Operators of horizontal cold-chamber die casting machines still lift hot castings out of the open die by hand or with tongs. They need a floor-standing extractor arm beside the machine. It reaches in between the tie bars, takes the casting by its biscuit and pulls it off the moving die half along the tie bars. It then carries the casting out, turns it downwards and drops it on a chute.

It works inside the fenced cell, in heat, release-agent spray and oil mist, around the clock, on one casting every 30 s. If power or air fails, neither arm nor casting may fall. The plant gives 400 V three-phase through a converter, 24 V, and air at 6 bar. Control cabinet and fence are already there.

We build 40 a year in a small welding and machine shop. Its mill machines over at most 650 mm in one setting, and no casting or press tools will be made.

| Need | Target or limit |
|---|---|
| Casting with runner | 5 kg |
| Biscuit diameter | 50 to 90 mm |
| Pull to free the casting | 1,000 N, over at least 80 mm |
| Space between open die halves | 800 mm |
| Horizontal travel out of the die | at least 900 mm |
| Height error over the 700 mm nearest the die | at most 15 mm either way |
| Time for one travel | at most 2 s |
| Turn of the casting before release | 90° |
| Grip height above the floor, set by hand | 1,500 to 1,750 mm |
| Shift along the tie bars for other dies | at least 250 mm |
| Floor area of the stand | 700 x 850 mm |
| Mass with stand | at most 500 kg |

The designer's answer:

Two loads size this machine. One is 5 kg carried more than a metre in front of the stand. The other is 1,000 N pulled along the tie bars, square to the arm's own motion. The second is worse, because it bends every link sideways and twists whatever stands below. I take X into the die, Y along the tie bars and Z up.

**A nearly level path without a long slide**

A horizontal slide gives a perfect line, but its guides would have to follow the hand into the spray, and the beam would stick out far behind the stand when withdrawn. A single 900 mm arm swinging through 900 mm rises 900 x (1 - cos 30°) = 120 mm, against the 30 mm band allowed. Two equal links carry the hand through the same kind of arc.

Two unequal links under a beam, as in a level-luffing crane, do better. The driven rear link is 610 mm long and the front link 908 mm, with their upper pivots 370 mm apart on the beam. At a grip about 940 mm along the beam, the fall of the rear link is cancelled by the beam's tilt. Worked through position by position, the grip travels about 1,010 mm and stays within about 11 mm either way over the last 700 mm. It rises some 60 mm near home, where nothing is in the way.

**Ending the stroke gently**

An air cylinder on the rear link's lever would need about 500 N m / 0.085 m = 5.9 kN, so a bore of at least 112 mm, with shock absorbers and a rod lock as well. I use a crank that works between its dead centres. The arm slows down by geometry and cannot overtravel.

The crank's throw is 70 mm, the rod 394 mm and the lever 85 mm, which swings the link through 111°. A 0.75 kW motor at 1,400 rpm through 57:1 turns the crank at 147°/s. Half a turn takes 1.2 s, or about 1.6 s with ramps. Rated torque is 5.1 x 57 x 0.86 = 250 N m. I estimate that a stroke asks 180 N m on average and 330 N m at its peak, for which 500 N m is there. Two strokes in 30 s are 11% duty, so the motor needs no fan.

The rod carries an estimated 10 kN, and 21 kN when the brake stops the arm. At its 17.5 mm grooves that is 21,000 / 240 = 87 MPa. The rod runs 91.5 mm from the reducer's output bearing, which therefore sees 1,920 N m of tilt against 3,320 N m allowed at a stop.

Motor and reducer sit on opposite faces of one 20 mm housing plate, and one 124 mm bore centres both. The plate fits the mill; with its wings it would not, so they are welded on after boring. The main shaft runs in two 50 mm taper roller bearings. Link hub and lever sit on 45 mm interference seats, backed by keys.

**Links that take the sideways pull**

The rear link's hub and straight run are one 35 mm plate, so no weld lies at its root. The run is 60 mm wide. At the seam I expect 360 N m, and 360,000 / (60 x 35² / 6) = 29 MPa. The front link is a 70 x 70 x 8 square tube. About 980 N m at its foot gives 29 MPa.

That moment goes on into a stub axle, which a 70 mm collar clamps against the wing. If the axle's spigot in its bore gave no help, the M24 nut would have to hold 980 / 0.035 = 28 kN, so it must be tightened well above that. The lower pivot has greased taper roller bearings, and the two upper ones have sealed ball bearings in forks. Links and beam are steel weldments, bored after welding, the front link in two settings; shafts and pins are turned and ground.

**Setting height and place**

The housing slides on bars welded to a column of two channels. An M24 screw lifts it through 300 mm, and four clamps lock it. At the die the grip can stand from 1,480 to 1,780 mm above the floor.

The column's foot is bolted to T-slot rails along Y. They are 670 mm long in two pieces a side, because the mill cannot slot that length at once. The 310 mm foot can shift 360 mm. Below is a bent-plate pedestal on a 600 x 730 mm floor frame with jack screws.

**The hand**

The wrist's rotary actuator could sit at the nose, but it would bring its weight and seals into the heat. I put it on the beam's rear half, with a shaft running forward through a tube. It gives 4,710 N x 32 mm x 0.9 = 135 N m. The casting alone asks 5 x 9.81 x 0.56 = 27 N m with its centre at the pads and the slide out, and with the hand I estimate 67 N m. A 100 N m spring-applied brake holds it without power.

A 63 mm cylinder with 100 mm of stroke strips the casting, so the arm itself need not move along Y. It pulls 1,750 N. The grip lies 122 mm off the rods and the bushes are 83 mm apart. At a friction of 0.12, 1,750 / (1 + 2 x 0.12 x 122/83) = 1,290 N reaches the pads.

A 63 mm cylinder acting straight on the jaws' tails would give only 935 x 70/295 = 220 N a finger. A toggle gives more, but its force changes with the biscuit. A wedge of 7.5° gives 935 / tan 7.5° x 70/295 = 1,690 N before friction on any biscuit. I count on 1,400 N. In 30° vee pads at a friction of 0.4 that holds 2 x 1,400 / cos 30° x 0.4 = 1,290 N. A 40° ramp ahead of the slope swings the jaws in quickly.

Slide and gripper bodies are aluminium, to spare the wrist. The wedge is case-hardened, and fingers and pads are of alloy steel 42CrMo4.

**Lines, assembly and service**

Six air tubes and the head's leads run in one 36 mm hose up a shield on the front link, to a junction box on the beam. A corrugated conduit goes on to the carriage and bows out over the beam to allow for roll and strip. An encoder driven by the crank places the ramps and the point of release.

The pedestal is levelled first, then base and column go on. The housing is offered up with reducer, motor, main shaft and rear link already fitted. Height screw, back plate, front link and beam follow. Then come the wrist's arm and the bench-tested head, and last the valves, the terminal box and the hood. A square on the motor shaft takes a hand crank through the hood. The rod ends need grease every week, so the back plate has openings for the gun.

**Check against the brief**

- Casting, 5 kg: within the drive and wrist estimates; to be tested.
- Biscuits of 50 to 90 mm: covered by the wedge's slope; to be tested, since jaws and fingers give about 5 mm a side.
- Pull of 1,000 N: 1,290 N calculated at the slide and at the pads; friction to be tested.
- Pull over 80 mm: 100 mm of stroke, less the bending named below, leaves about 88 mm; to be tested.
- Die space, 800 mm: met. Fingers and slide span 701 mm with the slide out, and the tubes behind them bow out some 40 mm more.
- Travel: met by the arm, 1,010 mm; missed by the casting, which is let go after about 680 mm of it and, hung from the tilted beam, comes down 90 mm farther out, at about 770 mm, not 900 mm. Farther from the die it would come down closer to the lower pivot, so before release I ask the buyer whether the chute can stand at 770 mm. Height error: about 11 mm by geometry; sag under load to be tested.
- Time: 1.6 s calculated; to be tested.
- Turn: met, 90°.
- Grip height: met, 1,480 to 1,780 mm. Shift: met, 360 mm.
- Floor area: met, 600 x 730 mm.
- Mass: estimated at 380 kg; to be weighed.
- Heat, spray and oil mist: not shown. The gripper's cylinder has fluoroelastomer seals; the slide's needs them too, and its guide rods need wipers, which the model lacks.
- Around the clock: not shown. At 2,880 castings a day, about a million a year, the fatigue of the links' welds and the life of rod ends, bushes and bearings must be worked out before release.
- Shop: no made piece needs casting or press tools; the hours for 40 a year have yet to be added up.
- Loss of supply: missed for the hand and the casting. Brakes hold arm and wrist, but gripper and slide rely on air locked in by check valves, so leakage is to be tested. A leak in the slide lets the hand, once turned down, sink by its 100 mm of stroke at most. One in the gripper would in time drop the casting. The brief allows neither, so both cylinders must get spring-applied rod locks before release; what these add in length and weight has to be worked out against the die space and the wrist's load, and so has the way for the air that releases them, since all six tubes are taken. The model still lacks both rod locks.

The weak spot is sideways stiffness. I estimate that the full pull bends the arm 6.6 mm at the die, and that the open column's twist adds about 5 mm at full height. A closed column would be stiffer, but the crank and rod work between its posts and must be reached from behind. Links and crank have no guards of their own and depend on the cell's fence.

design.py (build123d, millimetres) builds the pieces and their assembly, and ends with product, the parts list, where each made piece names the folder of its shop programs. Its other words: bodies: what moves as one, the first standing still; joins: how the copies of a body hold; joints: a tree, each at 0 in the pose drawn; stops: copies that meet at the end of a range; loops: pins that close a linkage; couples: gears, screws, belts and cables; followers: pushed along until they touch; springs: their two ends; cables: drawn only; order: each copy with the way it comes from, and how far; show: about six seconds of the product at work; stands: false if it is held, hung or bolted down; mounted: what a wall, door or bench holds; along: threaded on before the wire is fixed; yearly: how many are made in a year; spec: the ratings, loads, sizes and flows of such a product; drives: what moves each axis; tools: tool points with their payload; unit: two parts of one bought reducer or screw. Part 1 of 5:

FILE: design.py
"""Linkage extractor for a die casting machine: X into the die space, Y along the tie bars, Z up."""

import math

from build123d import *


# ---------------------------------------------------------------- standard sizes
PITCH = {3: 0.5, 4: 0.7, 5: 0.8, 6: 1, 8: 1.25, 10: 1.5, 12: 1.75, 16: 2, 24: 3}  # ISO 261, coarse
CLEAR = {3: 3.4, 4: 4.5, 5: 5.5, 6: 6.6, 8: 9, 10: 11, 12: 13.5, 16: 18}  # ISO 273, medium
CAP_HEAD = {3: 5.5, 4: 7, 5: 8.5, 6: 10, 8: 13, 10: 16, 12: 18, 16: 24}  # ISO 4762
COUNTERBORE = {5: 10, 6: 11, 8: 15, 10: 18, 12: 20}  # DIN 974
HEX_KEY = {3: 2.5, 4: 3, 5: 4, 6: 5, 8: 6, 10: 8, 12: 10, 16: 14}
SPANNER = {6: 10, 8: 13, 10: 16, 12: 18, 16: 24, 20: 30, 24: 36}
HEX_HEAD = {6: 4, 8: 5.3, 10: 6.4, 12: 7.5, 16: 10}  # ISO 4017
WASHER = {6: (6.4, 12, 1.6), 12: (13, 24, 2.5), 16: (17, 30, 3), 24: (25, 44, 4)}  # ISO 7089
SUNK_HEAD = 2.24  # ISO 10642: head to thread diameter
LEAD_IN = 0.5  # chamfer at seats and on turned edges
TIGHT = 0.03  # interference of bearing rings (N7), keys (P9) and pins
SNUG = 0.01  # play of the spigots that line up motor and reducer (H7 with j6)
G18, G18_PITCH = 9.73, 0.907  # ISO 228 G1/8
ROOT_FACE = 3  # what a 45 degree weld bevel leaves; the bevels lie at the back
ENTRY, ENTRY_PITCH = 32, 1.5  # conduit entries, M32 x 1.5

# ---------------------------------------------------------------- the linkage
ARM_Y = -173  # middle plane of the front link and the beam
MAIN = (-10, 1055)  # main shaft: x, z
FRONT = (342, 650)  # lower pivot of the front link
DRIVE = (20, 660)  # motor and crank
REAR_LINK, REAR_ANGLE = 610, 106
REAR_SWING = (35, 145)  # from the die to home
BEAM_TILT = 13  # nose down
FORK = (370, -15)  # front fork from the rear fork: along the beam, square to it
THROW, ROD, LEVER, LEVER_LEAD = 70, 394, 85, 100  # crank, rod, lever and its angle ahead of the rear link
RATIO = 57
LIFT, STRIP, ROLL = 300, 100, 90  # height setting, stripping stroke, wrist

# ---------------------------------------------------------------- pedestal, base and column
PEDESTAL_H = 385
FLOOR_FRAME, FLOOR_WINDOW, ANCHOR_GRID = (600, 730, 10), (440, 570), (540, 670)  # M16 anchors
JACK_GRID, JACK_L = (540, 560), 40  # levelling screws beside the anchors
PEDESTAL, WALL_T, WALL_R = (480, 610), 5, 6
TOP, TOP_T, TOP_R = (555, 700, 40), 6, 6
PAD, BASE_BOLT_GRID = (80, 30, 15), (400, 644)  # the bolts go up under the top's overhang, outside the walls
BASE, BASE_WINDOW = (500, 680, 20), (290, 470)
DECK = (355, 600, 8)
RAIL, RAIL_GAUGE = (55, 335, 30), 430  # two lengths a side, butted under the column, to fit the mill
T_SLOT = (14, 23, 9, 23)  # DIN 650: neck, undercut's width and height, depth
FOOT, FOOT_Y, FOOT_BOLT_SPAN = (480, 310, 20), 80, 260
FOOT_WINDOW, FOOT_WINDOW_Y = (160, 84), (37, 157)
POST, POST_WALL, POST_X, POST_Y = (28, 120, 970), 6, 127, 37  # channel; its web's outside; its middle
GUIDE, GUIDE_X = (40, 10), 139  # bright bar on the post's front flange; its outer edge, which stands out for the clamps
BACK_BAR = (*GUIDE, 950)  # on the post's rear flange, flush with its web
GUSSET, GUSSET_Y = (85, 90, 8), 0
BACK_GUSSET_X, WEB_H = 115, 90  # two more gussets behind the bars, and two webs that close the column's root into a box
CAP, CAP_Y, CAP_EAR = (244, 110, 15), 39, 40
SCALE, SCALE_Y, SCALE_END, TICK = (LIFT + 24, 25, 1), -4, 12, 10
SCREW_Y, SCREW_D, JOURNAL_D, SCREW_FLATS = 88, 24, 20, (13, 14)  # height screw, behind the plane that the connecting rod sweeps
NUT = (70, 40, 40)  # across, along the screw, deep
NUT_SCREW_SPAN, STOP_THREAD, STOP_WASHER = 50, (10, 20), (10.5, 28, 4)  # DIN 6340
BASE_Z = PEDESTAL_H + PAD[2]
RAIL_Z = BASE_Z + BASE[2]
FOOT_Z = RAIL_Z + RAIL[2]
POST_Z = FOOT_Z + FOOT[2]
CAP_Z = POST_Z + POST[2]
GUIDE_Y = POST_Y - POST[1] / 2 - GUIDE[1]
POST_BACK = POST_Y + POST[1] / 2
NUT_Z = CAP_Z - LIFT - NUT[1] / 2
SCREW_Z = NUT_Z - NUT[1] / 2
HEIGHT_SCREW = [(SCREW_D, CAP_Z - SCREW_Z - 0.3), (JOURNAL_D - 0.04, 21.3), (17.5, 4), (JOURNAL_D, 23), (17, SCREW_FLATS[1])]

# ---------------------------------------------------------------- housing
PLATE_T, PLATE_Y = 20, -50  # its back face
PLATE_HALF, PLATE_TOP = 220, 1130
PLATE_HOLE, PLATE_HOLES = 7, [(x, z) for x in (-178, 178) for z in (845, 1100)]
WING_Z, WING_X, WING_HOLE = (595, 715), (-365, 400), (-311, 652, 20)
TONGUE_X, TONGUE_Z = (-110, 156), 505  # under the hood
SHOE, SHOE_Z, REBATE = (70, 80, 30), (645, 1085), 37
TIE_AT, CLAMP_AT, TIE_TUBE = (56, -24), (47, 20), (14, 28)  # on a shoe; bore and outside of the spacers
CLAMP, CLAMP_TOE, CLAMP_HEEL, CLAMP_RELIEF = (39, 40, 18), 8, 6, 4  # hooks behind the guide bar and squeezes it against the shoe
GIB, GIB_GAP, GIB_SEAT, GIB_L, GIB_RELIEF = (5, SHOE[1], 9.5), 1, (8.5, 2), 45, 18  # bronze strip, with a groove for its screw's tip
BRACE_END = 395  # bar behind the pivot wing, from the lower shoe
BACK, BACK_Z, BACK_GAP = (370, 630, 10), 885, 3
BACK_Y = POST_BACK + BACK_BAR[1] + BACK_GAP
LIFTING_SLOT, LIFTING_AT = (38, 22), (149, 1138)
KEY_HOLE, BACK_WINDOW = 20, 90  # for the keys of the clamps, the rod's bolts and the shaft nut, and for the grease gun
SERVICE, SERVICE_X = (240, 280, 8), -190  # carries the terminal box
HOOD_X, HOOD_W, HOOD_L, HOOD_T, HOOD_R = 23, 270, 285, 2, 12
HOOD_Z, EAVES_Z, RIDGE_Z, HOOD_HOLE = 490, 698, 765, 40
HOOD_SCREW_Z, HOOD_SCREW_OUT = (526, 610), 12
HOOD_RIB, HOOD_RIB_AT = (40, 82, 6), (-192, 551)  # on the left wall: y, z
COVER_RAIL, COVER_RAIL_Z = (15, 114, 20), 568
SIDE_NOTCH, ROOF_NOTCH = (656, 44, 30), (28, 16, 30)  # cable ways: place, width, depth
MOTOR_SPIGOT, MOTOR_PCD = 80, 100  # IEC 80 B14
DRIVE_BORE, SPOT_FACE = 124, (168, 1)  # one bore through the plate centres reducer and motor; both flanges lie on spot faces
ADAPTER, ADAPTER_BORE = [(166, 12), (DRIVE_BORE - SNUG, 6)], [(MOTOR_SPIGOT, 4), (40, 14)]  # the motor comes off to the front on it
ADAPTER_GRID = (120, 92)  # its screws lie between the motor's fins
REDUCER_SPIGOT, REDUCER_PCD, OUTPUT_PCD, OUTPUT_PILOT = (DRIVE_BORE - SNUG, 4), 143, 84, 40
REDUCER_FLANGE, REDUCER_D, REDUCER_L = (159, 13), 128, 63
FACE_Y = PLATE_Y - PLATE_T
REDUCER_Y, MOTOR_Y = PLATE_Y - SPOT_FACE[1], FACE_Y + SPOT_FACE[1] - ADAPTER[0][1]
HOOD_SLOPE = math.degrees(math.atan2(RIDGE_Z - EAVES_Z, HOOD_W / 2))

# ---------------------------------------------------------------- main shaft, crank and rod
TAPER, TAPER_INSIDE = (50, 90, 21.75), dict(cup_w=17, cone_w=20, angle=16, lean=14.1, apex=-128, rollers=20)  # bearing 30210
SEAL = (60, 90, 8)  # DIN 3760; the one at the lever has its lip outward, and lets spent grease out
CARTRIDGE_D, CARTRIDGE_PCD, CARTRIDGE_Y = 110, 128, -94
CARTRIDGE = [(CARTRIDGE_D - 0.1, 44), (146, 12), (CARTRIDGE_D - 2, 38)]
CARTRIDGE_BORE = [(TAPER[1] - TIGHT, 35), (80, 24), (TAPER[1] - TIGHT, 35)]
HUB_SEAT, MAIN_KEY = 45, (14, 9, 5.5, 3.8)  # DIN 6885: width, height, depth in the shaft and in the hub
HUB_TIGHT = 0.086  # ISO 286 H7/u6 in link hub and lever: the shaft's seats at their upper limit
SHAFT_NUT, SHAFT_PITCH, NUT_SLOT = (40, 58, 9), 1.5, (6, 2.5)  # KM 8; it clamps lever, sleeve, cones and spacer against the shaft's collar
TAB_WASHER, TAB_SLOT = (50, 62, 1.25), (6, 17, 11.5)  # MB 8: ring, over its tabs, thickness; the slot in the thread: width, floor from the axis, length
MAIN_SHAFT = [(HUB_SEAT + HUB_TIGHT, 35), (SEAL[0], 17.25), (TAPER[0] + 0.02, 81.75), (HUB_SEAT + HUB_TIGHT, 32.5), (37.6, 3), (SHAFT_NUT[0], 12)]
HUB_KEY, LEVER_KEY = (17.5, 32), (150.5, 28)  # middle along the shaft, length
CONE_SPACER = (TAPER[0] + 0.1, 57, CARTRIDGE_BORE[1][1] + 2 * (TAPER[2] - TAPER_INSIDE["cone_w"]))  # ground to suit, for 0.02 to 0.05 of end play
SEAL_SLEEVE = (TAPER[0] + 0.06, SEAL[0], 15.25)
CRANK_T, CRANK_HUB, EYE = 25, 108, 44
LEVER_T, LEVER_HUB, LEVER_BOSS, PULLER_SPAN = 35, 110, 104, 80
ROD_PIN, ROD_PIN_HEAD, ROD_PIN_THREAD = 20, (30, 5), (12, 18)  # its bolt clamps head, crank, collar and ball together
ROD_END, ROD_PITCH = (77, 33, 25), 1.5  # ISO 12240-4, M20 x 1.5: eye to shank's end, thread, ball's width
ROD_NIPPLE = (33, 45)  # a rod end's angled grease nipple, which points at the back plate: out from the eye, degrees off the shank
ROD_COLLAR, ROD_WASHER = (ROD_PIN + 0.05, 40, 6), (13, 35, 5)  # DIN 6340
ROD_STUD = [ROD_PIN_HEAD, (ROD_PIN + TIGHT, CRANK_T - 2), (ROD_PIN - 0.02, ROD_COLLAR[2] + ROD_END[2] - 0.5)]
ROD_THREAD, ROD_IN = 44, 27
ROD_LENGTH = ROD - 2 * (ROD_END[0] - ROD_IN)
CONNECTING_ROD = [(20, ROD_THREAD), (17.5, 4), (24, ROD_LENGTH - 2 * ROD_THREAD - 8), (17.5, 4), (20, ROD_THREAD)]
END_WASHER, END_THREAD, PULLER_THREAD = [(56, 10)], (12, 30), (16, 20)  # threads: size, depth
ENCODER, ENCODER_PILOT, ENCODER_SHAFT, ENCODER_PCD = (58, 45), 36, (10, 20, 9), 48  # clamping flange 58; shaft: diameter, length, over its flat
DRAG_ARM, DRAG_SLOT, DRAG_Y = (26, EYE, 10), (4, CAP_HEAD[12] + 0.2), 78  # hub, eye, thickness; the head of the crank pin's bolt lies in its slot
DRAG_HUB_L, DRAG_SCREW_Z = 20, 15.5
CRANK_Y = REDUCER_Y + REDUCER_L
LEVER_Y = CRANK_Y + CRANK_T - LEVER_T
ROD_Y = CRANK_Y + CRANK_T + ROD_COLLAR[2] + ROD_END[2] / 2

# ---------------------------------------------------------------- links and pivots
HUB_D, HUB_T, HUB_Y, HUB_NOSE, HUB_BLEND = 124, 35, -98, 115, 80  # nose: where it runs into the shank, with that radius
SHANK_W, SHANK_Y, SHANK_HEAD = 60, HUB_Y - HUB_T / 2, 86
SHANK_KINKS = (385, 468, 26)  # along the link, and how far the second stands out
SHANK_SEAM = SHANK_KINKS[0] - (HUB_T - ROOT_FACE)  # welded right through and ground flush
DOG, DOG_ANGLE, DOG_TOP, DOG_FOOT = (16, 20), 100, 8, (-15, 30)  # rise, width; degrees from the link, of the top and of the ramps' feet
BALL = (35, 72, 17)  # bearing 6207, in the forks
AXLE_TAPER, AXLE_TAPER_INSIDE = (50, 80, 20), dict(cup_w=15.5, cone_w=20, angle=15.75, lean=14.15, apex=-116.7, rollers=23)  # bearing 32010 X, back to back on the stub axle
AXLE_SEAL, AXLE_CUP_DEPTH, AXLE_NIPPLE_Z = (60, 80, 8), 30, 42  # DIN 3760; the one under the cap has its lip outward, and lets spent grease out
BOSS_D, BOSS_L, AXLE_BOSS_L, BOSS_SHOULDER = 92, 110, 135, 7
BOSS_SPAN, AXLE_SPAN, CONE_DEPTH = BOSS_L - 2 * (BOSS_SHOULDER + BALL[2]), AXLE_BOSS_L - 2 * AXLE_CUP_DEPTH, AXLE_CUP_DEPTH - AXLE_TAPER[2]
BOSS_BORE = [(64, BOSS_SHOULDER), (BALL[1] - TIGHT, BOSS_L - 2 * BOSS_SHOULDER), (75, 2.65), (BALL[1] - TIGHT, 4.35)]  # groove to DIN 472
AXLE_BOSS_BORE = [(AXLE_TAPER[1] - TIGHT, AXLE_CUP_DEPTH), (72, AXLE_SPAN), (AXLE_TAPER[1] - TIGHT, AXLE_CUP_DEPTH)]
INNER_SPACER = (BALL[0] + 0.1, 44, BOSS_SPAN)
AXLE_INNER_SPACER = (AXLE_TAPER[0] + 0.1, 57, AXLE_SPAN)  # ground to suit, so that the cones have no play
SPACER_PLAY, SPACER_RIM = 0.6, 6  # the outer spacer keeps the inner one in line until the pin is in
PIVOT_SHIM = (BALL[0] + 0.1, 45, 0.5)  # DIN 988, picked to suit the welded forks and slid on over the pin
PIVOT_RING = (AXLE_TAPER[0] + 0.06, AXLE_SEAL[0], CONE_DEPTH + 1)  # under the axle's cap; the outer seal runs on it
PIN_D, PIN_THREAD = BALL[0] - 0.02, (10, 16)
FRONT_TUBE, TUBE_BEVEL = (70, 8, 12), 6  # side, wall, corner; the lower end is bevelled and welded right through
LOWER_BOSS_Y, AXLE_SEAT = -80, 30
STUB_AXLE = [(24, 27), (19.5, 4), (AXLE_SEAT - 0.02, PLATE_T + SHOE[2] - 1), (70, FACE_Y - LOWER_BOSS_Y - 1), PIVOT_RING[1:], (AXLE_TAPER[0] - 0.02, AXLE_BOSS_L - CONE_DEPTH + 0.5)]
AXLE_CAP = [(88, 4), (60, 12)]
SHIELD_X, SHIELD_OUT, SHIELD_IN, SHIELD_STEP = (0, 595, 785), (156, 210, 170), -25, (55, 62)  # foot, bend and top, along the sheet; across from the link's middle
SHIELD_T, SHIELD_R, SHIELD_FLARE = 4, 10, 18  # its top leans away from the hose, which swings through the sheet's plane at the die
SHIELD_HOLE, SHIELD_HOLES = 6, [(390, 50), (460, 85), (565, 75)]
SHIELD_SCREW_X = (130, 345, 560)
SADDLES, SADDLE_SPAN, HOSE_D, CONDUIT_D = [(240, 140), (555, 164)], 56, 36, 32
STOP, STOP_AT, BUFFER = (40, 30, 62), (105, -70), (25, 15)  # in the rear link's frame at the die
SWITCH_AT, SWITCH_ANGLE, SWITCH, SWITCH_OUT = (28, 915), 128, (96, 40, 35), 23
BRACKET, BRACKET_T, BRACKET_R = (85, 80, 58), 5, 5
BRACKET_RIB, BRACKET_RIB_X = (65, 28, 5), 32
BRACKET_SCREWS, BRACKET_SLOT, SWITCH_SCREW_SPAN = [(-22, 70), (22, 70)], 16, 60
BOSS_R = BOSS_D / 2

# ---------------------------------------------------------------- beam: x along it, z square to its plate, from the rear fork's pin
BEAM_X, BEAM_W, BEAM_T, BEAM_Z = (-76, 600), 152, 20, 50
FORK_CHEEK, FORK_GAP, FORK_BORE, FORK_LEAD_IN = (94, 20), BOSS_L + 2, 48, 2
PIN_SLEEVE = [(PIVOT_SHIM[1], BOSS_SHOULDER + 1 - PIVOT_SHIM[2]), (FORK_BORE - 0.03, FORK_CHEEK[1])]  # carries the pin in the cheek and clamps the bearings
PIN_CAP, PIN_CAP_PCD, PIN_CAP_SEAT = PIN_SLEEVE + [(88, 4), (60, 14)], 74, 6
FORK_PAD = 130
ROLL_Z = 118
WRIST_BOX_X, WRIST_BOX, COVER_T, COVER_R = (95, 222), (120, 97), 2, 2  # a sheet cover over brake and actuator
ACTUATOR_BOLTS = [(x, y) for x in (112, 200) for y in (-48, 48)]
ACTUATOR_X, ACTUATOR_W, ACTUATOR_FOOT = (150, WRIST_BOX_X[1]), 112, (100, 18, 20)  # gear case; its feet: rear end, width, height
BARREL, BARREL_AT, BARREL_Y = 110, (202, 126), (62, 132)  # a piston of 100 with 50 of stroke, on a pinion of 64
PORT_X, PORT_Y, PORT_Z = (202, 238), 72, 183  # on the barrel
WRIST_BRAKE, WRIST_BRAKE_PCD, WRIST_BRAKE_DISC = (90, 46), 76, (62, 13)  # the disc's end stands out of the cover
COVER_SCREW_GRID, COVER_SLOT = (42, 60), (23, 16)  # the slot, for the brake's lead: from the rear end, width
BLOCK, BLOCK_BOLT_SPAN = (120, 90, 25), 96
ROLL_BALL, ROLL_SEAT, ROLL_THROAT, ROLL_FLOAT = (40, 68, 15), 19, 60, 1  # bearing 6008; the front one stands off its shoulder
ROLL_TUBE, ROLL_HOLE = (116, 80, 4, 8), (339, 16)
WRIST_KEY, STUB_KEY, STUB_D = (12, 8, 5, 3.3), (8, 7, 4, 3.3), 30  # DIN 6885
WRIST_X = 104
WRIST_SHAFT = [(STUB_D - 0.02, 116), (ROLL_BALL[0], 4.15), (37.5, 1.85), (ROLL_BALL[0], ROLL_BALL[2]), (45, 340 + ROLL_FLOAT), (ROLL_BALL[0], 20 - ROLL_FLOAT), (ROLL_BALL[0] - 0.02, 34)]  # groove to DIN 471
STUB_KEYS, STUB_KEY_L, ARM_KEY = (24, 82), 40, (516, 25)  # middles of the brake's and the actuator's key; middle and length of the arm's
WRIST_SLEEVE = (ROLL_BALL[0] + 0.1, 48, 10 - ROLL_FLOAT)
ARM, ARM_X, ARM_HUB_T = (100, 5, 10), (606, 785), 30
FLANGE_Y, FLANGE_H, FLANGE_T, FLANGE_HOLE = (-177, 84), 112, 15, 70
FLANGE_BOLTS = [(y, z) for y in (-162, -80, 70) for z in (-35, 35)]
JUNCTION, JUNCTION_X, JUNCTION_AT = (80, 140, 4, 8), (328, 448), (-140, 65)
JUNCTION_LID_T, JUNCTION_END_T, JUNCTION_SCREWS = 3, 8, [(-32, -57), (32, 57)]  # along the walls, clear of the glands
ENTRY_X, LOOP_X, LOOP_Y = 388, 345, (-23, 0, 23)
LUG_X, LUG_Y, LUG_T, LUG_BOLTS = (335, 448), -25, 6, [(355, -68), (428, -68)]
BEAM_TOP = BEAM_Z + BEAM_T
WRIST_BOX_TOP = BEAM_TOP + WRIST_BOX[1]
BLOCK_X = (ACTUATOR_X[1] + BLOCK[2] / 2, BEAM_X[1] - BLOCK[2] / 2)
BLOCK_BOLTS = [(x, y * BLOCK_BOLT_SPAN / 2) for x in BLOCK_X for y in (-1, 1)]
FRONT_TUBE_FACE = FRONT_TUBE[0] / 2

# ---------------------------------------------------------------- head: in the beam's frame
SLIDE_Y, SLIDE_H, SLIDE_T = (-297, 113), 140, 12
END_W, END_T, END_RISE = (73, 80), 20, 22  # end plates, front and rear; the front one stands higher
SLIDE_HOLE = (-209, 27, 6)
GUIDE_ROD_D, ROD_GAUGE, ROD_OUT, ROD_SEAT = 20, 100, 39, 5  # rods from the slide plate's face
BUSH, GUIDE_THREAD = (GUIDE_ROD_D, 23, 25), (8, 18)  # ISO 3547
SLIDE_CYLINDER = dict(bore=63, side=75.5, length=49 + STRIP, bolts=56.5, stroke=STRIP)  # ISO 21287
GRIP_CYLINDER = dict(bore=63, side=75.5, length=129, bolts=56.5, stroke=80)  # ISO 21287
ROD_STANDS, PORT_IN, ROD_NOSE = 8, 8.2, (12, 1.25, 22)  # ISO 21287; the gripper's rod ends in a male thread: size, pitch, length
CARRIAGE, CARRIAGE_GAP, CARRIAGE_WEB = (100, SLIDE_H, 110), 2, 25
GRIP_Y, GRIP_Z = 3, 90  # rear face of the gripper's cheeks; its middle
CHEEK_T, CHEEK_GAP = 25, 38
CHEEK_SCREWS = [(x, y) for x in (90, 140) for y in (-24, 24)]
JAW_PIVOT, JAW_TAIL, JAW_HUB, JAW_EYE = (166, 48), (-70, -8), 38, 20  # the roller lies that far from the pivot
JAW_T, JAW_NOSE, JAW_INSIDE = 8, [(45, 7), (82, 7)], -23  # a jaw is two plates, with finger and roller between them
JAW_PIN, JAW_PIN_L, JAW_BUSH = 12, 70, 14
FINGER_T, FINGER_ROOT, FINGER_TIP = 15, 16, 325  # from the jaw's pivot
JAW_WASHER = (JAW_PIN + 0.2, 24, (CHEEK_GAP - FINGER_T) / 2 - JAW_T - 0.2)
ROLLER = (8, 24, FINGER_T)  # yoke track roller NATV 8
WEDGE_T, WEDGE_KNEE, WEDGE_L, WEDGE_SLOPE, WEDGE_RAMP = 20, 65, 88, 7.5, 40  # the ramp swings the jaws in, the slope grips with the same force on any biscuit
GRIP_OUT, GRIP_SWITCHES = 23, [(16, 0), (-16, 50), (16, 82)]  # the piston's place; switches for open, holding and shut on nothing: slot, place along the stroke
TONGUE, TONGUE_ROOT, WAY = (8, CHEEK_GAP + 8), 1, (8.2, 4.5)  # the crosshead runs in greased ways in the cheeks, which keep side load off the piston rod
JAW_SPRING, SPRING_X, SPRING_SPIGOT = dict(wire=2.5, outer=30, active_coils=11, free_length=125), 32, (18, 7)  # opens the jaws
FINGER_DOWEL, FINGER_DOWEL_X, FINGER_DOWEL_Y = 8, (30, 70), -10  # the dowels carry the grip, a screw between them holds the jaw together
UPPER_FINGER = ([(FINGER_ROOT, 3), (80, 3), (110, -6), (FINGER_TIP, -13)], [(FINGER_TIP, -28), (110, -27), (80, JAW_INSIDE)])  # back, inside
LOWER_FINGER = ([(FINGER_ROOT, 3), (76, 3), (176, 49), (FINGER_TIP, 52)], [(FINGER_TIP, 32), (182, 28), (84, JAW_INSIDE)])
BISCUIT, BISCUIT_Y = (50, 90), -30  # the sizes that it grips, and their middle; it stands shut on the largest
GRIP_PAD, VEE_SLOPE, TOOTH = (60, 18, 17), 30, 5  # one on each side of a finger makes a vee, with teeth across the pull
PAD_SCREW_SPAN, PAD_SCREW_Z = 32, 7.5
HEAD_BOX_X, HEAD_BOX_Y, HEAD_BOX_H, HEAD_BOX_BEVEL = (812, 943), (-162, -92), 92, 42
HEAD_WALL, HEAD_ROOF, HEAD_CORNER, HEAD_COVER_T = 10, 14, 12, 3
HEAD_SCREWS = [(872, -142), (872, -112)]
HEAD_COVER_SCREWS = [(7, 7), (123, 8), (123, 84)]
DUCT, DUCT_L, DUCT_AT = (30, 2, 4), 215, (29, 25)
HEAD_GLANDS = [(80, 35), (106, 35), (100, 62)]
SLIDE_FACE = ARM_X[1] + SLIDE_T
SLIDE_X = SLIDE_FACE + ROD_OUT
CARRIAGE_Y = SLIDE_Y[1] - END_T - SLIDE_CYLINDER["length"] - ROD_STANDS
CARRIAGE_FACE = SLIDE_FACE + CARRIAGE_GAP + CARRIAGE[0]
GRIP_X = CARRIAGE_FACE + CHEEK_T + CHEEK_GAP / 2
GUIDE_ROD_L = SLIDE_Y[1] - SLIDE_Y[0] - 2 * (END_T - ROD_SEAT)

# ---------------------------------------------------------------- terminal box: x toward the front, y up, from its middle
BOX, BOX_T, BOX_R, BOX_AT = (185, 280, 105), 1.5, 1.5, (95, 990)
LID_LIP, STANDOFF_GRID = 18, (150, 245)
GLANDS, GLAND_D, GLAND_HOLE = [(82, 52), (27, 62), (-35, 55), (-82, 62), (-114, 37), (30, 28)], 16, 16.5  # up, out from the back
PLUG_AT, PLUG, PLUG_WINDOW, PLUG_SCREW_GRID = (-50, 60), (43, 113, 29), (35, 86), (32, 103)  # EN 175301-801, size 16 B
STRIP_AT, STRIP_SCREW_SPAN, EARTH_AT = [(-20, 55), (-20, -55)], 80, (-20, 118)
EARTH_STUDS, LID_STUD = [(-20, -120), (30, -120)], (30, 30)  # welded on; they and the pad at the earth screw stay bare
VALVES_AT, VALVE_SCREW_SPAN, REGULATOR_AT, REGULATOR_SCREW_SPAN = (90, 900), 84, (-110, 770), 64  # on the back plate: x, z
REGULATOR_EARS, SHUT_OFF_AT, SHUT_OFF_SCREW_SPAN = 18, (-170, 690), 30
SENSOR_D, SENSOR_NUT, SENSOR_R = 12, (4, 17), 50  # M12 x 1; they see the drag arm at the dead centres


# ---------------------------------------------------------------- the pose
def polar(centre, radius, degrees):
    return (centre[0] + radius * math.cos(math.radians(degrees)), centre[1] + radius * math.sin(math.radians(degrees)))


def heading(a, b):
    return math.degrees(math.atan2(b[1] - a[1], b[0] - a[0]))


def turned_by(centre, point, degrees):
    return polar(centre, math.hypot(*point), degrees + heading((0, 0), point))


def circle(d, count, start=0, centre=(0, 0)):
    return [polar(centre, d / 2, start + 360 * k / count) for k in range(count)]


def grid(dx, dy, centre=(0, 0)):
    return [(centre[0] + i * dx / 2, centre[1] + j * dy / 2) for i, j in ((-1, -1), (1, -1), (1, 1), (-1, 1))]


REAR_FORK = polar(MAIN, REAR_LINK, REAR_ANGLE)
FRONT_FORK = turned_by(REAR_FORK, FORK, -BEAM_TILT)
FRONT_LINK, FRONT_ANGLE = math.dist(FRONT, FRONT_FORK), heading(FRONT, FRONT_FORK)
LEVER_PIN = polar(MAIN, LEVER, REAR_ANGLE + LEVER_LEAD)
REACH = math.dist(DRIVE, LEVER_PIN)
CRANK_ANGLE = heading(DRIVE, LEVER_PIN) + math.degrees(math.acos((THROW**2 + REACH**2 - ROD**2) / (2 * THROW * REACH)))
CRANK_PIN = polar(DRIVE, THROW, CRANK_ANGLE)
CRANK_NIPPLE = polar(CRANK_PIN, ROD_NIPPLE[0], heading(CRANK_PIN, LEVER_PIN) + ROD_NIPPLE[1])
DEAD_CENTRES = [heading(DRIVE, polar(MAIN, LEVER, angle + LEVER_LEAD)) + half for angle, half in zip(REAR_SWING, (0, 180))]
SENSORS = [polar(DRIVE, SENSOR_R, angle) for angle in DEAD_CENTRES]
WEDGE_X = ROD_STANDS + GRIP_OUT
WEDGE_TOUCH = polar((JAW_PIVOT[0] + JAW_TAIL[0] - WEDGE_X, JAW_PIVOT[1] + JAW_TAIL[1]), ROLLER[1] / 2, 270 - WEDGE_SLOPE)
PAD_X = FINGER_TIP - GRIP_PAD[0] / 2
PAD_BACK = BISCUIT[1] / 2 / math.cos(math.radians(VEE_SLOPE)) + GRIP_PAD[2] - FINGER_T / 2 * math.tan(math.radians(VEE_SLOPE))  # from the biscuit's middle
PAD_Y = [PAD_BACK + side * BISCUIT_Y - JAW_PIVOT[1] for side in (1, -1)]
SADDLE_DEPTH = math.sqrt(BOSS_R**2 - (SHANK_W / 2) ** 2)
COPE_DEPTH = math.sqrt(BOSS_R**2 - FRONT_TUBE_FACE**2)
ADAPTER_HOLES = grid(*ADAPTER_GRID, DRIVE)
BRACKET_HOLES = [turned_by(SWITCH_AT, point, SWITCH_ANGLE) for point in BRACKET_SCREWS]
# The arm's weight presses the upper left and the lower right shoe against their bars; the other two have the gibs.
SHOES = [(side, GUIDE_X - REBATE + gib * (GIB[0] + GIB_GAP), z) for z, gibs in zip(SHOE_Z, ((1, 0), (0, 1))) for side, gib in zip((-1, 1), gibs)]
TIES, CLAMPS = [[(side * (x + along), z - side * across) for side, x, z in SHOES] for along, across in (TIE_AT, CLAMP_AT)]

# ---------------------------------------------------------------- features
LOW, HIGH = (Align.CENTER, Align.CENTER, Align.MIN), (Align.CENTER, Align.CENTER, Align.MAX)
UP, DOWN, RIGHT, LEFT, AWAY, NEAR = (0, 0, 1), (0, 0, -1), (1, 0, 0), (-1, 0, 0), (0, 1, 0), (0, -1, 0)


def facing(way, points):
    """Places on a face that looks that way."""
    return Locations(*[Plane(point, z_dir=way).location for point in points])


def on_top(z, points, way=UP):
    return facing(way, [(x, y, z) for x, y in points])


def block(xs, ys, zs, mode=Mode.ADD):
    with Locations((min(xs), min(ys), min(zs))):
        Box(abs(xs[1] - xs[0]), abs(ys[1] - ys[0]), abs(zs[1] - zs[0]), align=Align.MIN, mode=mode)


def both(size, middle=0):
    return (middle - size / 2, middle + size / 2)


def stud(d, low, high, mode=Mode.ADD):
    with Locations((0, 0, low)):
        Cylinder(d / 2, high - low, align=LOW, mode=mode)


def drilled(d, depth):
    Cylinder(d / 2, depth, align=HIGH, mode=Mode.SUBTRACT)


def tapped(d, depth):
    """A blind thread; the tap drill goes three pitches further."""
    drilled(d, depth)
    drilled(round(d - PITCH[d] + 0.01, 1), depth + 3 * PITCH[d])


def seat(d, depth):
    """A bored or reamed hole with its lead-in."""
    drilled(d, depth)
    Cone(d / 2, d / 2 + LEAD_IN, LEAD_IN, align=HIGH, mode=Mode.SUBTRACT)


def counterbored(d, depth):
    drilled(CLEAR[d], depth)
    drilled(COUNTERBORE[d], d + 0.5)


def countersunk(d, depth):
    drilled(CLEAR[d], depth)
    Cone(CLEAR[d] / 2, SUNK_HEAD * d / 2, (SUNK_HEAD * d - CLEAR[d]) / 2, align=HIGH, mode=Mode.SUBTRACT)


def hub_keyway(bore, key, length, start=0):
    block((0, bore / 2 + key[3]), both(key[0]), (start, start + length), Mode.SUBTRACT)


def shaft_keyway(d, key, middle, length):
    with BuildSketch(Plane.YZ.offset(d / 2 - key[2])) as slot:
        with Locations((0, middle)):
            SlotOverall(length, key[0] - TIGHT, rotation=90)
    extrude(slot.sketch, amount=key[1], mode=Mode.SUBTRACT)


def hexagon(flats, low, high, mode=Mode.ADD):
    with BuildSketch(Plane.XY.offset(low)) as outline:
        RegularPolygon(flats / 2, 6, major_radius=False)
    extrude(outline.sketch, amount=high - low, mode=mode)


def length_of(steps):
    return sum(length for _, length in steps)


def is_groove(steps, k, side):
    return 0 < k < len(steps) - 1 and steps[k][1] <= 4 and all(side * (steps[j][0] - steps[k][0]) > 1 for j in (k - 1, k + 1))


def contour(steps, side=1):
    """Radius and height along turned steps (diameter, length), outside (1) or inside (-1), with a lead-in at each free edge."""
    points, z = [], 0
    for k, (d, length) in enumerate(steps):
        ends = []
        for j, at, way in ((k - 1, z, 1), (k + 1, z + length, -1)):
            free = not 0 <= j < len(steps) or side * (d - steps[j][0]) > 2 * LEAD_IN and not is_groove(steps, j, side)
            ends += [(d / 2 - side * LEAD_IN, at), (d / 2, at + way * LEAD_IN)][::way] if free else [(d / 2, at)]
        points, z = points + ends, z + length
    return points


def turned(outside, inside=None):
    """A turned body that stands on z = 0."""
    with BuildSketch(Plane.XZ) as section:
        Polygon(*contour(outside), *(contour(inside, -1)[::-1] if inside else [(0, length_of(outside)), (0, 0)]), align=None)
    revolve(section.sketch, axis=Axis.Z)


def tray(size, t, r):
    """A sheet with four sides bent up and a relief at each corner."""
    bend = r + t
    for plane, across, along in ((Plane.XZ, size[0], size[1]), (Plane.YZ, size[1], size[0])):
        with BuildSketch(plane) as section:
            with Locations((0, size[2])):
                RectangleRounded(across, 2 * size[2], bend)
                RectangleRounded(across - 2 * t, 2 * (size[2] - t), r, mode=Mode.SUBTRACT)
            with Locations((0, 2 * size[2])):
                Rectangle(2 * across, 2 * size[2], mode=Mode.SUBTRACT)
        extrude(section.sketch, amount=along / 2 - bend, both=True)


# ================================================================ pedestal, base and column
def make_floor_frame():
    with BuildPart() as frame:
        with BuildSketch():
            RectangleRounded(*FLOOR_FRAME[:2], 10)
            RectangleRounded(*FLOOR_WINDOW, 20, mode=Mode.SUBTRACT)
        extrude(amount=FLOOR_FRAME[2])
        with on_top(FLOOR_FRAME[2], grid(*ANCHOR_GRID)):
            drilled(CLEAR[16], FLOOR_FRAME[2])
        with on_top(FLOOR_FRAME[2], grid(*JACK_GRID)):
            drilled(16, FLOOR_FRAME[2])  # M16
    return frame.part


def make_pedestal_wall():
    """Two sides of the pedestal in one bent plate."""
    x, y = PEDESTAL[0] / 2, PEDESTAL[1] / 2
    with BuildPart() as wall:
        with BuildSketch() as plan:
            Polygon((-x, -y), (x, -y), (x, WALL_T - y), (WALL_T - x, WALL_T - y), (WALL_T - x, y - WALL_T), (-x, y - WALL_T), align=None)
            outer, inner = plan.vertices().sort_by_distance((-x, -y))[:2]
            fillet(inner, WALL_R)
            fillet(plan.vertices().sort_by_distance(outer)[0], WALL_R + WALL_T)
        extrude(amount=PEDESTAL_H - TOP_T - FLOOR_FRAME[2])
    return wall.part


def make_pedestal_top():
    with BuildPart() as top:
        tray(TOP, TOP_T, TOP_R)
        with on_top(TOP_T, grid(*BASE_BOLT_GRID)):
            drilled(CLEAR[16], TOP_T)
    return top.part


def make_top_corner():
    """Fills the relief between two of the top's edges."""
    side = TOP_T + TOP_R
    with BuildPart() as corner:
        Box(side, side, TOP[2] - side, align=LOW)
    return corner.part


def make_levelling_pad():
    with BuildPart() as pad:
        with BuildSketch():
            RectangleRounded(*PAD[:2], 5)
            Circle(CLEAR[16] / 2, mode=Mode.SUBTRACT)
        extrude(amount=PAD[2])
    return pad.part


def make_base_plate():
    with BuildPart() as plate:
        with BuildSketch():
            RectangleRounded(*BASE[:2], 3)
            RectangleRounded(*BASE_WINDOW, 30, mode=Mode.SUBTRACT)
        extrude(amount=BASE[2])
        with on_top(BASE[2], grid(*BASE_BOLT_GRID)):
            drilled(16, BASE[2])  # M16
    return plate.part


def make_base_deck():
    with BuildPart() as deck:
        with BuildSketch():
            RectangleRounded(*DECK[:2], 3)
        extrude(amount=DECK[2])
    return deck.part


def make_rail():
    neck, wide, high, deep = T_SLOT
    with BuildPart() as rail:
        Box(*RAIL, align=LOW)
        block(both(neck), both(RAIL[1]), (RAIL[2] - deep, RAIL[2]), Mode.SUBTRACT)
        block(both(wide), both(RAIL[1]), (RAIL[2] - deep, RAIL[2] - deep + high), Mode.SUBTRACT)
    return rail.part


def make_column_foot():
    with BuildPart() as foot:
        with BuildSketch():
            RectangleRounded(*FOOT[:2], 3)
            with Locations(*[(0, y - FOOT_Y) for y in FOOT_WINDOW_Y]):
                RectangleRounded(*FOOT_WINDOW, 20, mode=Mode.SUBTRACT)
        extrude(amount=FOOT[2])
        with on_top(FOOT[2], grid(RAIL_GAUGE, FOOT_BOLT_SPAN)):
            drilled(CLEAR[12], FOOT[2])
    return foot.part


def make_post():
    """A channel that opens to +x; either post can take the scale."""
    with BuildPart() as post:
        block((0, POST[0]), both(POST[1]), (0, POST[2]))
        block((POST_WALL, POST[0]), both(POST[1] - 2 * POST_WALL), (0, POST[2]), Mode.SUBTRACT)
        with facing(LEFT, [(0, SCALE_Y - POST_Y, z - POST_Z) for z in SCALE_SCREW_Z]):
            drilled(4, POST_WALL)  # M4
    return post.part


def make_guide_bar():
    with BuildPart() as bar:
        Box(*GUIDE, POST[2], align=LOW)
    return bar.part


def make_back_bar():
    with BuildPart() as bar:
        Box(*BACK_BAR, align=LOW)
    return bar.part


def make_column_web():
    """Between the flanges of the two posts, below the crank's sweep."""
    with BuildPart() as web:
        Box(2 * (POST_X - POST[0]), WEB_H, POST_WALL, align=LOW)
    return web.part


def make_gusset():
    with BuildPart() as gusset:
        with BuildSketch():
            Polygon((0, 0), (GUSSET[0], 0), (GUSSET[0], 5), (5, GUSSET[1]), (0, GUSSET[1]), align=None)
        extrude(amount=GUSSET[2])
    return gusset.part


def make_column_cap():
    screw = (0, SCREW_Y - CAP_Y)
    with BuildPart() as cap:
        with BuildSketch():
            RectangleRounded(*CAP[:2], 3)
            with Locations(screw):
                Circle(CAP_EAR / 2)
        extrude(amount=CAP[2])
        with on_top(CAP[2], [screw]):
            seat(JOURNAL_D, CAP[2])
    return cap.part


SCALE_Z = SHOE_Z[1] - SHOE[1] / 2 - SCALE_END  # the upper shoe's lower edge is the index
SCALE_SCREW_Z = (SCALE_Z + SCALE_END / 2, SCALE_Z + SCALE[0] - SCALE_END / 2)
TICKS = [(SCALE_END + k * TICK, 14 if k % 5 == 0 else 8) for k in range(LIFT // TICK + 1)]


def make_height_scale():
    with BuildPart() as scale:
        block((0, SCALE[0]), both(SCALE[1]), (0, SCALE[2]))
        with on_top(SCALE[2], [(z - SCALE_Z, 0) for z in SCALE_SCREW_Z]):
            drilled(CLEAR[4], SCALE[2])
        with BuildSketch(Plane.XY.offset(SCALE[2])):
            for x, length in TICKS:
                with Locations((x, 1 - SCALE[1] / 2 + length / 2)):
                    Rectangle(0.15, length)
        extrude(amount=-0.3, mode=Mode.SUBTRACT)
    return scale.part


def make_height_screw():
    top = length_of(HEIGHT_SCREW)
    with BuildPart() as screw:
        turned(HEIGHT_SCREW)
        with BuildSketch(Plane.YZ):  # flats for the crank handle, as an end mill leaves them
            with Locations(*[(y, top) for y in both(SCREW_FLATS[0] + 12)]):
                SlotOverall(2 * SCREW_FLATS[1], 12, rotation=90)
        extrude(amount=JOURNAL_D, both=True, mode=Mode.SUBTRACT)
        with on_top(0, [(0, 0)], DOWN):
            tapped(*STOP_THREAD)
    return screw.part


def make_height_nut():
    back = BACK_Y - SCREW_Y
    with BuildPart() as nut:
        block(both(NUT[0]), (back - NUT[2], back), both(NUT[1]))
        with on_top(NUT[1] / 2, [(0, 0)]):
            drilled(SCREW_D, NUT[1])  # M24
        with facing(AWAY, [(x, back, 0) for x in both(NUT_SCREW_SPAN)]):
            tapped(10, 22)
    return nut.part


# ================================================================ housing
def make_housing_plate():
    """Drawn from the front: y is the height above the floor."""
    low = WING_Z[0]
    with BuildPart() as plate:
        with BuildSketch() as face:
            Polygon((-PLATE_HALF, low), (TONGUE_X[0], low), (TONGUE_X[0], TONGUE_Z), (TONGUE_X[1], TONGUE_Z), (TONGUE_X[1], low), (PLATE_HALF, low),
                    (PLATE_HALF, PLATE_TOP), (-PLATE_HALF, PLATE_TOP), align=None)
            fillet([corner for corner in face.vertices() if corner.Y != low or abs(corner.X) < PLATE_HALF], 5)
        extrude(amount=PLATE_T)
        with on_top(0, [MAIN], DOWN):
            seat(CARTRIDGE_D, PLATE_T)
        for z, way in ((0, DOWN), (PLATE_T, UP)):
            with on_top(z, [DRIVE], way):
                drilled(*SPOT_FACE)
            with on_top(abs(z - SPOT_FACE[1]), [DRIVE], way):
                seat(DRIVE_BORE, PLATE_T)
        with on_top(PLATE_T, ADAPTER_HOLES + BRACKET_HOLES):
            drilled(6, PLATE_T)  # M6
        with on_top(PLATE_T, circle(CARTRIDGE_PCD, 6, 0, MAIN) + circle(REDUCER_PCD, 8, 22.5, DRIVE)):
            drilled(8, PLATE_T)  # M8
        with on_top(PLATE_T, PLATE_HOLES):
            drilled(PLATE_HOLE, PLATE_T)  # hold it while it is bored
    return plate.part


def wing(tip):
    """Butt welded to the housing plate, so that this fits the mill"""
    with BuildSketch() as outline:
        root = math.copysign(PLATE_HALF, tip)
        with Locations(((root + tip) / 2, sum(WING_Z) / 2)):
            Rectangle(abs(tip - root), WING_Z[1] - WING_Z[0])
        fillet(outline.vertices().filter_by_position(Axis.X, tip - 1, tip + 1), 5)
    return outline.sketch


def wing_bevel(tip):
    """For a weld right through, from the back."""
    with BuildSketch(Plane.XZ.offset(-WING_Z[1])) as groove:
        with Locations((math.copysign(PLATE_HALF, tip), 0)):
            RegularPolygon(PLATE_T - ROOT_FACE, 4)
    extrude(groove.sketch, amount=WING_Z[1] - WING_Z[0], mode=Mode.SUBTRACT)


def make_rear_wing():
    with BuildPart() as part:
        extrude(wing(WING_X[0]), amount=PLATE_T)
        wing_bevel(WING_X[0])
        with on_top(PLATE_T, [WING_HOLE[:2]]):
            drilled(WING_HOLE[2], PLATE_T)  # lifting eye
    return part.part


def make_pivot_wing():
    with BuildPart() as part:
        extrude(wing(WING_X[1]), amount=PLATE_T)
        wing_bevel(WING_X[1])
        with on_top(PLATE_T, [FRONT]):
            seat(AXLE_SEAT, PLATE_T)
    return part.part


def make_wing_brace():
    """Drawn from the front, like the wing that it is welded behind; the stub axle goes through both."""
    with BuildPart() as brace:
        block((SHOES[1][1] + SHOE[0], BRACE_END), both(SHOE[1], SHOE_Z[0]), (0, SHOE[2]))
        with on_top(0, [FRONT], DOWN):
            seat(AXLE_SEAT, SHOE[2])
    return brace.part


def make_guide_shoe():
    """Its rebate runs on the front and the outer edge of a guide bar, which are left bare and greased; z from the housing plate."""
    with BuildPart() as shoe:
        block((0, SHOE[0]), both(SHOE[1]), (0, SHOE[2]))
        block((0, REBATE), both(SHOE[1]), (GUIDE_Y - PLATE_Y, SHOE[2]), Mode.SUBTRACT)
        with on_top(SHOE[2], [TIE_AT, CLAMP_AT]):
            drilled(12, SHOE[2])  # M12
        with facing(RIGHT, [(SHOE[0], 0, GUIDE_Y + GUIDE[1] / 2 - PLATE_Y)]):
            drilled(CLEAR[8], GIB_RELIEF)
            drilled(8, SHOE[0] - REBATE)  # M8
    return shoe.part


HEEL_Z = PLATE_Y + SHOE[2] - GUIDE_Y - GUIDE[1]
CLAMP_SLOT = (CLAMP_TOE + CLAMP_AT[0] - REBATE + (GIB[0] + GIB_GAP) / 2, GIB[0] + GIB_GAP)  # middle, length: it suits the shoes with and without a gib


def make_way_clamp():
    """The toe lies on the guide bar's back, the heel on the shoe."""
    length, width, height = CLAMP
    with BuildPart() as clamp:
        with BuildSketch():
            Rectangle(length, width, align=(Align.MIN, Align.CENTER))
            with Locations((CLAMP_SLOT[0], 0)):
                SlotCenterToCenter(CLAMP_SLOT[1], CLEAR[12], mode=Mode.SUBTRACT)
        extrude(amount=height)
        block((CLAMP_TOE, length), both(width), (0, HEEL_Z), Mode.SUBTRACT)
        block((CLAMP_TOE, length - CLAMP_HEEL), both(width), (0, CLAMP_RELIEF), Mode.SUBTRACT)
    return clamp.part


def make_gib_strip():
    """z = 0 runs on the guide bar's edge."""
    with BuildPart() as gib:
        Box(GIB[1], GIB[2], GIB[0], align=LOW)
        block(both(GIB_SEAT[0]), both(GIB[2]), (GIB[0] - GIB_SEAT[1], GIB[0]), Mode.SUBTRACT)
    return gib.part


def make_motor_adapter():
    """z = 0 takes the motor's flange; the pilot goes into the housing plate."""
    with BuildPart() as adapter:
        turned(ADAPTER, ADAPTER_BORE)
        with on_top(length_of(ADAPTER), circle(MOTOR_PCD, 4, 45)):
            countersunk(6, length_of(ADAPTER))
        with on_top(ADAPTER[0][1], grid(*ADAPTER_GRID)):
            drilled(CLEAR[6], ADAPTER[0][1])
    return adapter.part


TIE_SPACER = (*TIE_TUBE, BACK_Y - PLATE_Y - SHOE[2])
NUT_SCREWS = [(x, NUT_Z) for x in both(NUT_SCREW_SPAN)]

VALVE_SCREWS = [(x, VALVES_AT[1]) for x in both(VALVE_SCREW_SPAN, VALVES_AT[0])]
REGULATOR_SCREWS = [(x, REGULATOR_AT[1] + REGULATOR_EARS) for x in both(REGULATOR_SCREW_SPAN, REGULATOR_AT[0])]
SHUT_OFF_SCREWS = [(SHUT_OFF_AT[0], z) for z in both(SHUT_OFF_SCREW_SPAN, SHUT_OFF_AT[1])]


def ring(bore, outside, length):
    with BuildPart() as part:
        turned([(outside, length)], [(bore, length)])
    return part.part


def make_tie_spacer():
    return ring(*TIE_SPACER)


def make_back_plate():
    """It carries the height nut, the valves and the encoder, and stands clear of the column."""
    with BuildPart() as plate:
        with BuildSketch():
            with Locations((0, BACK_Z)):
                RectangleRounded(*BACK[:2], 5)
            with Locations(*[(side * LIFTING_AT[0], LIFTING_AT[1]) for side in (-1, 1)]):
                SlotOverall(*LIFTING_SLOT, mode=Mode.SUBTRACT)
            with Locations(MAIN):
                SlotCenterPoint(polar((0, 0), LEVER / 3, heading(MAIN, LEVER_PIN)), (0, 0), BACK_WINDOW, mode=Mode.SUBTRACT)
        extrude(amount=BACK[2])
        for points, d in ((TIES, CLEAR[12]), (NUT_SCREWS, CLEAR[10]), (SENSORS, SENSOR_D + 0.5), (CLAMPS + [CRANK_PIN, CRANK_NIPPLE], KEY_HOLE), ([DRIVE], ENCODER_PILOT + 0.2),
                          (circle(ENCODER_PCD, 3, 90, DRIVE), CLEAR[4]), (VALVE_SCREWS + REGULATOR_SCREWS + SHUT_OFF_SCREWS, 6)):  # M6
            with on_top(BACK[2], points):
                drilled(d, BACK[2])
    return plate.part


STRIP_HOLES = [(0, y) for y in both(STRIP_SCREW_SPAN)]
STRIP_SCREWS = [(x, y) for x, middle in STRIP_AT for y in both(STRIP_SCREW_SPAN, middle)]


def make_service_plate():
    """About the terminal box's middle; x runs toward the front."""
    front = BOX_AT[0] - PLATE_Y
    with BuildPart() as plate:
        block((front - SERVICE[0], front), both(SERVICE[1]), (0, SERVICE[2]))
        with on_top(SERVICE[2], grid(*STANDOFF_GRID) + [EARTH_AT]):
            drilled(6, SERVICE[2])  # M6
        with on_top(SERVICE[2], STRIP_SCREWS):
            drilled(3, SERVICE[2])  # M3
    return plate.part


def make_cover_rail():
    with BuildPart() as rail:
        Box(*COVER_RAIL, align=LOW)
        with facing(RIGHT, [(COVER_RAIL[0] / 2, z - COVER_RAIL_Z, HOOD_SCREW_OUT) for z in HOOD_SCREW_Z]):
            drilled(6, COVER_RAIL[0])  # M6
    return rail.part


def gable(inset):
    """The hood's outline, that far inside its skin."""
    half, drop = HOOD_W / 2 - inset, inset / math.cos(math.radians(HOOD_SLOPE))
    eaves = RIDGE_Z - drop - half * math.tan(math.radians(HOOD_SLOPE))
    with BuildSketch() as outline:
        Polygon((-half, HOOD_Z), (half, HOOD_Z), (half, eaves), (0, RIDGE_Z - drop), (-half, eaves), align=None)
        fillet(outline.vertices().filter_by_position(Axis.Y, HOOD_Z + 1, RIDGE_Z + 1), HOOD_R + HOOD_T - inset)
    return outline.sketch


def make_hood():
    with BuildPart() as hood:
        extrude(gable(0) - gable(HOOD_T), amount=HOOD_L)
        for way, x in ((LEFT, -HOOD_W / 2), (RIGHT, HOOD_W / 2)):
            with facing(way, [(x, z, HOOD_SCREW_OUT) for z in HOOD_SCREW_Z]):
                drilled(CLEAR[6], HOOD_T)
        block((-HOOD_W / 2, HOOD_T - HOOD_W / 2), both(SIDE_NOTCH[1], SIDE_NOTCH[0]), (0, SIDE_NOTCH[2]), Mode.SUBTRACT)
        with Locations(Location((0, RIDGE_Z, 0), -HOOD_SLOPE)):
            block(both(ROOF_NOTCH[1], ROOF_NOTCH[0]), both(4 * HOOD_T), (0, ROOF_NOTCH[2]), Mode.SUBTRACT)
    return hood.part


def make_hood_end():
    with BuildPart() as end:
        extrude(gable(HOOD_T), amount=HOOD_T)
        with on_top(HOOD_T, [(DRIVE[0] - HOOD_X, DRIVE[1])]):
            drilled(HOOD_HOLE, HOOD_T)  # for the hand crank
    return end.part


def make_hood_rib():
    with BuildPart() as rib:
        with BuildSketch():
            RectangleRounded(*HOOD_RIB[:2], 4)
        extrude(amount=HOOD_RIB[2])
    return rib.part


def make_stop_block():
    with BuildPart() as stop:
        Box(*STOP, align=LOW)
        with facing(AWAY, [(0, STOP[1] / 2, FACE_Y - SHANK_Y)]):
            tapped(6, 20)
    return stop.part


def make_switch_bracket():
    """In the switch's frame: the leg lies against its side."""
    y = SWITCH[1] / 2
    with BuildPart() as bracket:
        with BuildSketch(Plane.YZ) as section:
            Polygon((y, 0), (y + BRACKET[1], 0), (y + BRACKET[1], BRACKET_T), (y + BRACKET_T, BRACKET_T), (y + BRACKET_T, BRACKET[2]), (y, BRACKET[2]), align=None)
            fillet(section.vertices().sort_by_distance((y, 0))[1], BRACKET_R)
            fillet(section.vertices().sort_by_distance((y, 0))[0], BRACKET_R + BRACKET_T)
        extrude(amount=BRACKET[0] / 2, both=True)
        with BuildSketch():
            with Locations(*BRACKET_SCREWS):
                SlotCenterToCenter(BRACKET_SLOT, CLEAR[6], rotation=90)
        extrude(amount=BRACKET_T, mode=Mode.SUBTRACT)
        with facing(NEAR, [(x, y, SWITCH_OUT + SWITCH[2] / 2) for x in both(SWITCH_SCREW_SPAN)]):
            drilled(5, BRACKET_T)  # M5
    return bracket.part


def make_bracket_rib():
    """In the bracket's inside corner, which it clears."""
    length, height, thickness = BRACKET_RIB
    snipe = BRACKET_R + 1
    with BuildPart() as rib:
        with BuildSketch():
            Polygon((snipe, 0), (length, 0), (length, snipe), (snipe, height), (0, height), (0, snipe), align=None)
        extrude(amount=thickness)
    return rib.part


def make_terminal_box():
    # The reliefs at its corners are welded shut, and the lid has a foamed-in seal
    with BuildPart() as box:
        tray(BOX, BOX_T, BOX_R)
        for points, d in ((grid(*STANDOFF_GRID) + [EARTH_AT], CLEAR[6]), (STRIP_SCREWS, CLEAR[3])):
            with on_top(BOX_T, points):
                drilled(d, BOX_T)
        with facing(RIGHT, [(BOX[0] / 2, y, z) for y, z in GLANDS]):
            drilled(GLAND_HOLE, BOX_T)
        block((-BOX[0] / 2, BOX_T - BOX[0] / 2), both(PLUG_WINDOW[1], PLUG_AT[0]), both(PLUG_WINDOW[0], PLUG_AT[1]), Mode.SUBTRACT)
        with facing(LEFT, [(-BOX[0] / 2, y, z) for z, y in grid(*PLUG_SCREW_GRID, PLUG_AT[::-1])]):
            drilled(3.2, BOX_T)  # pilots for ST4.2
    return box.part


def make_terminal_lid():
    grown = 2 * (BOX_T + BOX_R)
    with BuildPart() as lid:
        tray((BOX[0] + grown, BOX[1] + grown, LID_LIP), BOX_T, BOX_R)
        with on_top(BOX_T, grid(*STANDOFF_GRID)):
            drilled(CLEAR[6], BOX_T)
    return lid.part


# ================================================================ main shaft, crank and rod
NIPPLE_Z = CARTRIDGE[0][1] + CARTRIDGE[1][1] / 2


def make_bearing_housing():
    radius = CARTRIDGE[1][0] / 2
    with BuildPart() as housing:
        turned(CARTRIDGE, CARTRIDGE_BORE)
        with on_top(length_of(CARTRIDGE[:2]), circle(CARTRIDGE_PCD, 6)):
            drilled(CLEAR[8], CARTRIDGE[1][1])
        with facing(NEAR, [(0, -radius, NIPPLE_Z)]):  # grease way
            drilled(6, 9)
            drilled(5, radius - CARTRIDGE_BORE[1][0] / 2 + 1)
    return housing.part


def make_main_shaft():
    width, floor, length = TAB_SLOT
    end = length_of(MAIN_SHAFT)
    with BuildPart() as shaft:
        turned(MAIN_SHAFT)
        for key in (HUB_KEY, LEVER_KEY):
            shaft_keyway(HUB_SEAT, MAIN_KEY, *key)
        with BuildSketch(Plane.YZ.offset(floor)):  # for the washer's inner tab
            with Locations((0, end)):
                SlotCenterToCenter(2 * length, width, rotation=90)
        extrude(amount=width, mode=Mode.SUBTRACT)
        for z, way in ((0, DOWN), (end, UP)):
            with on_top(z, [(0, 0)], way):
                tapped(*PULLER_THREAD)  # for the bolt that draws the lever on, and for the puller
    return shaft.part
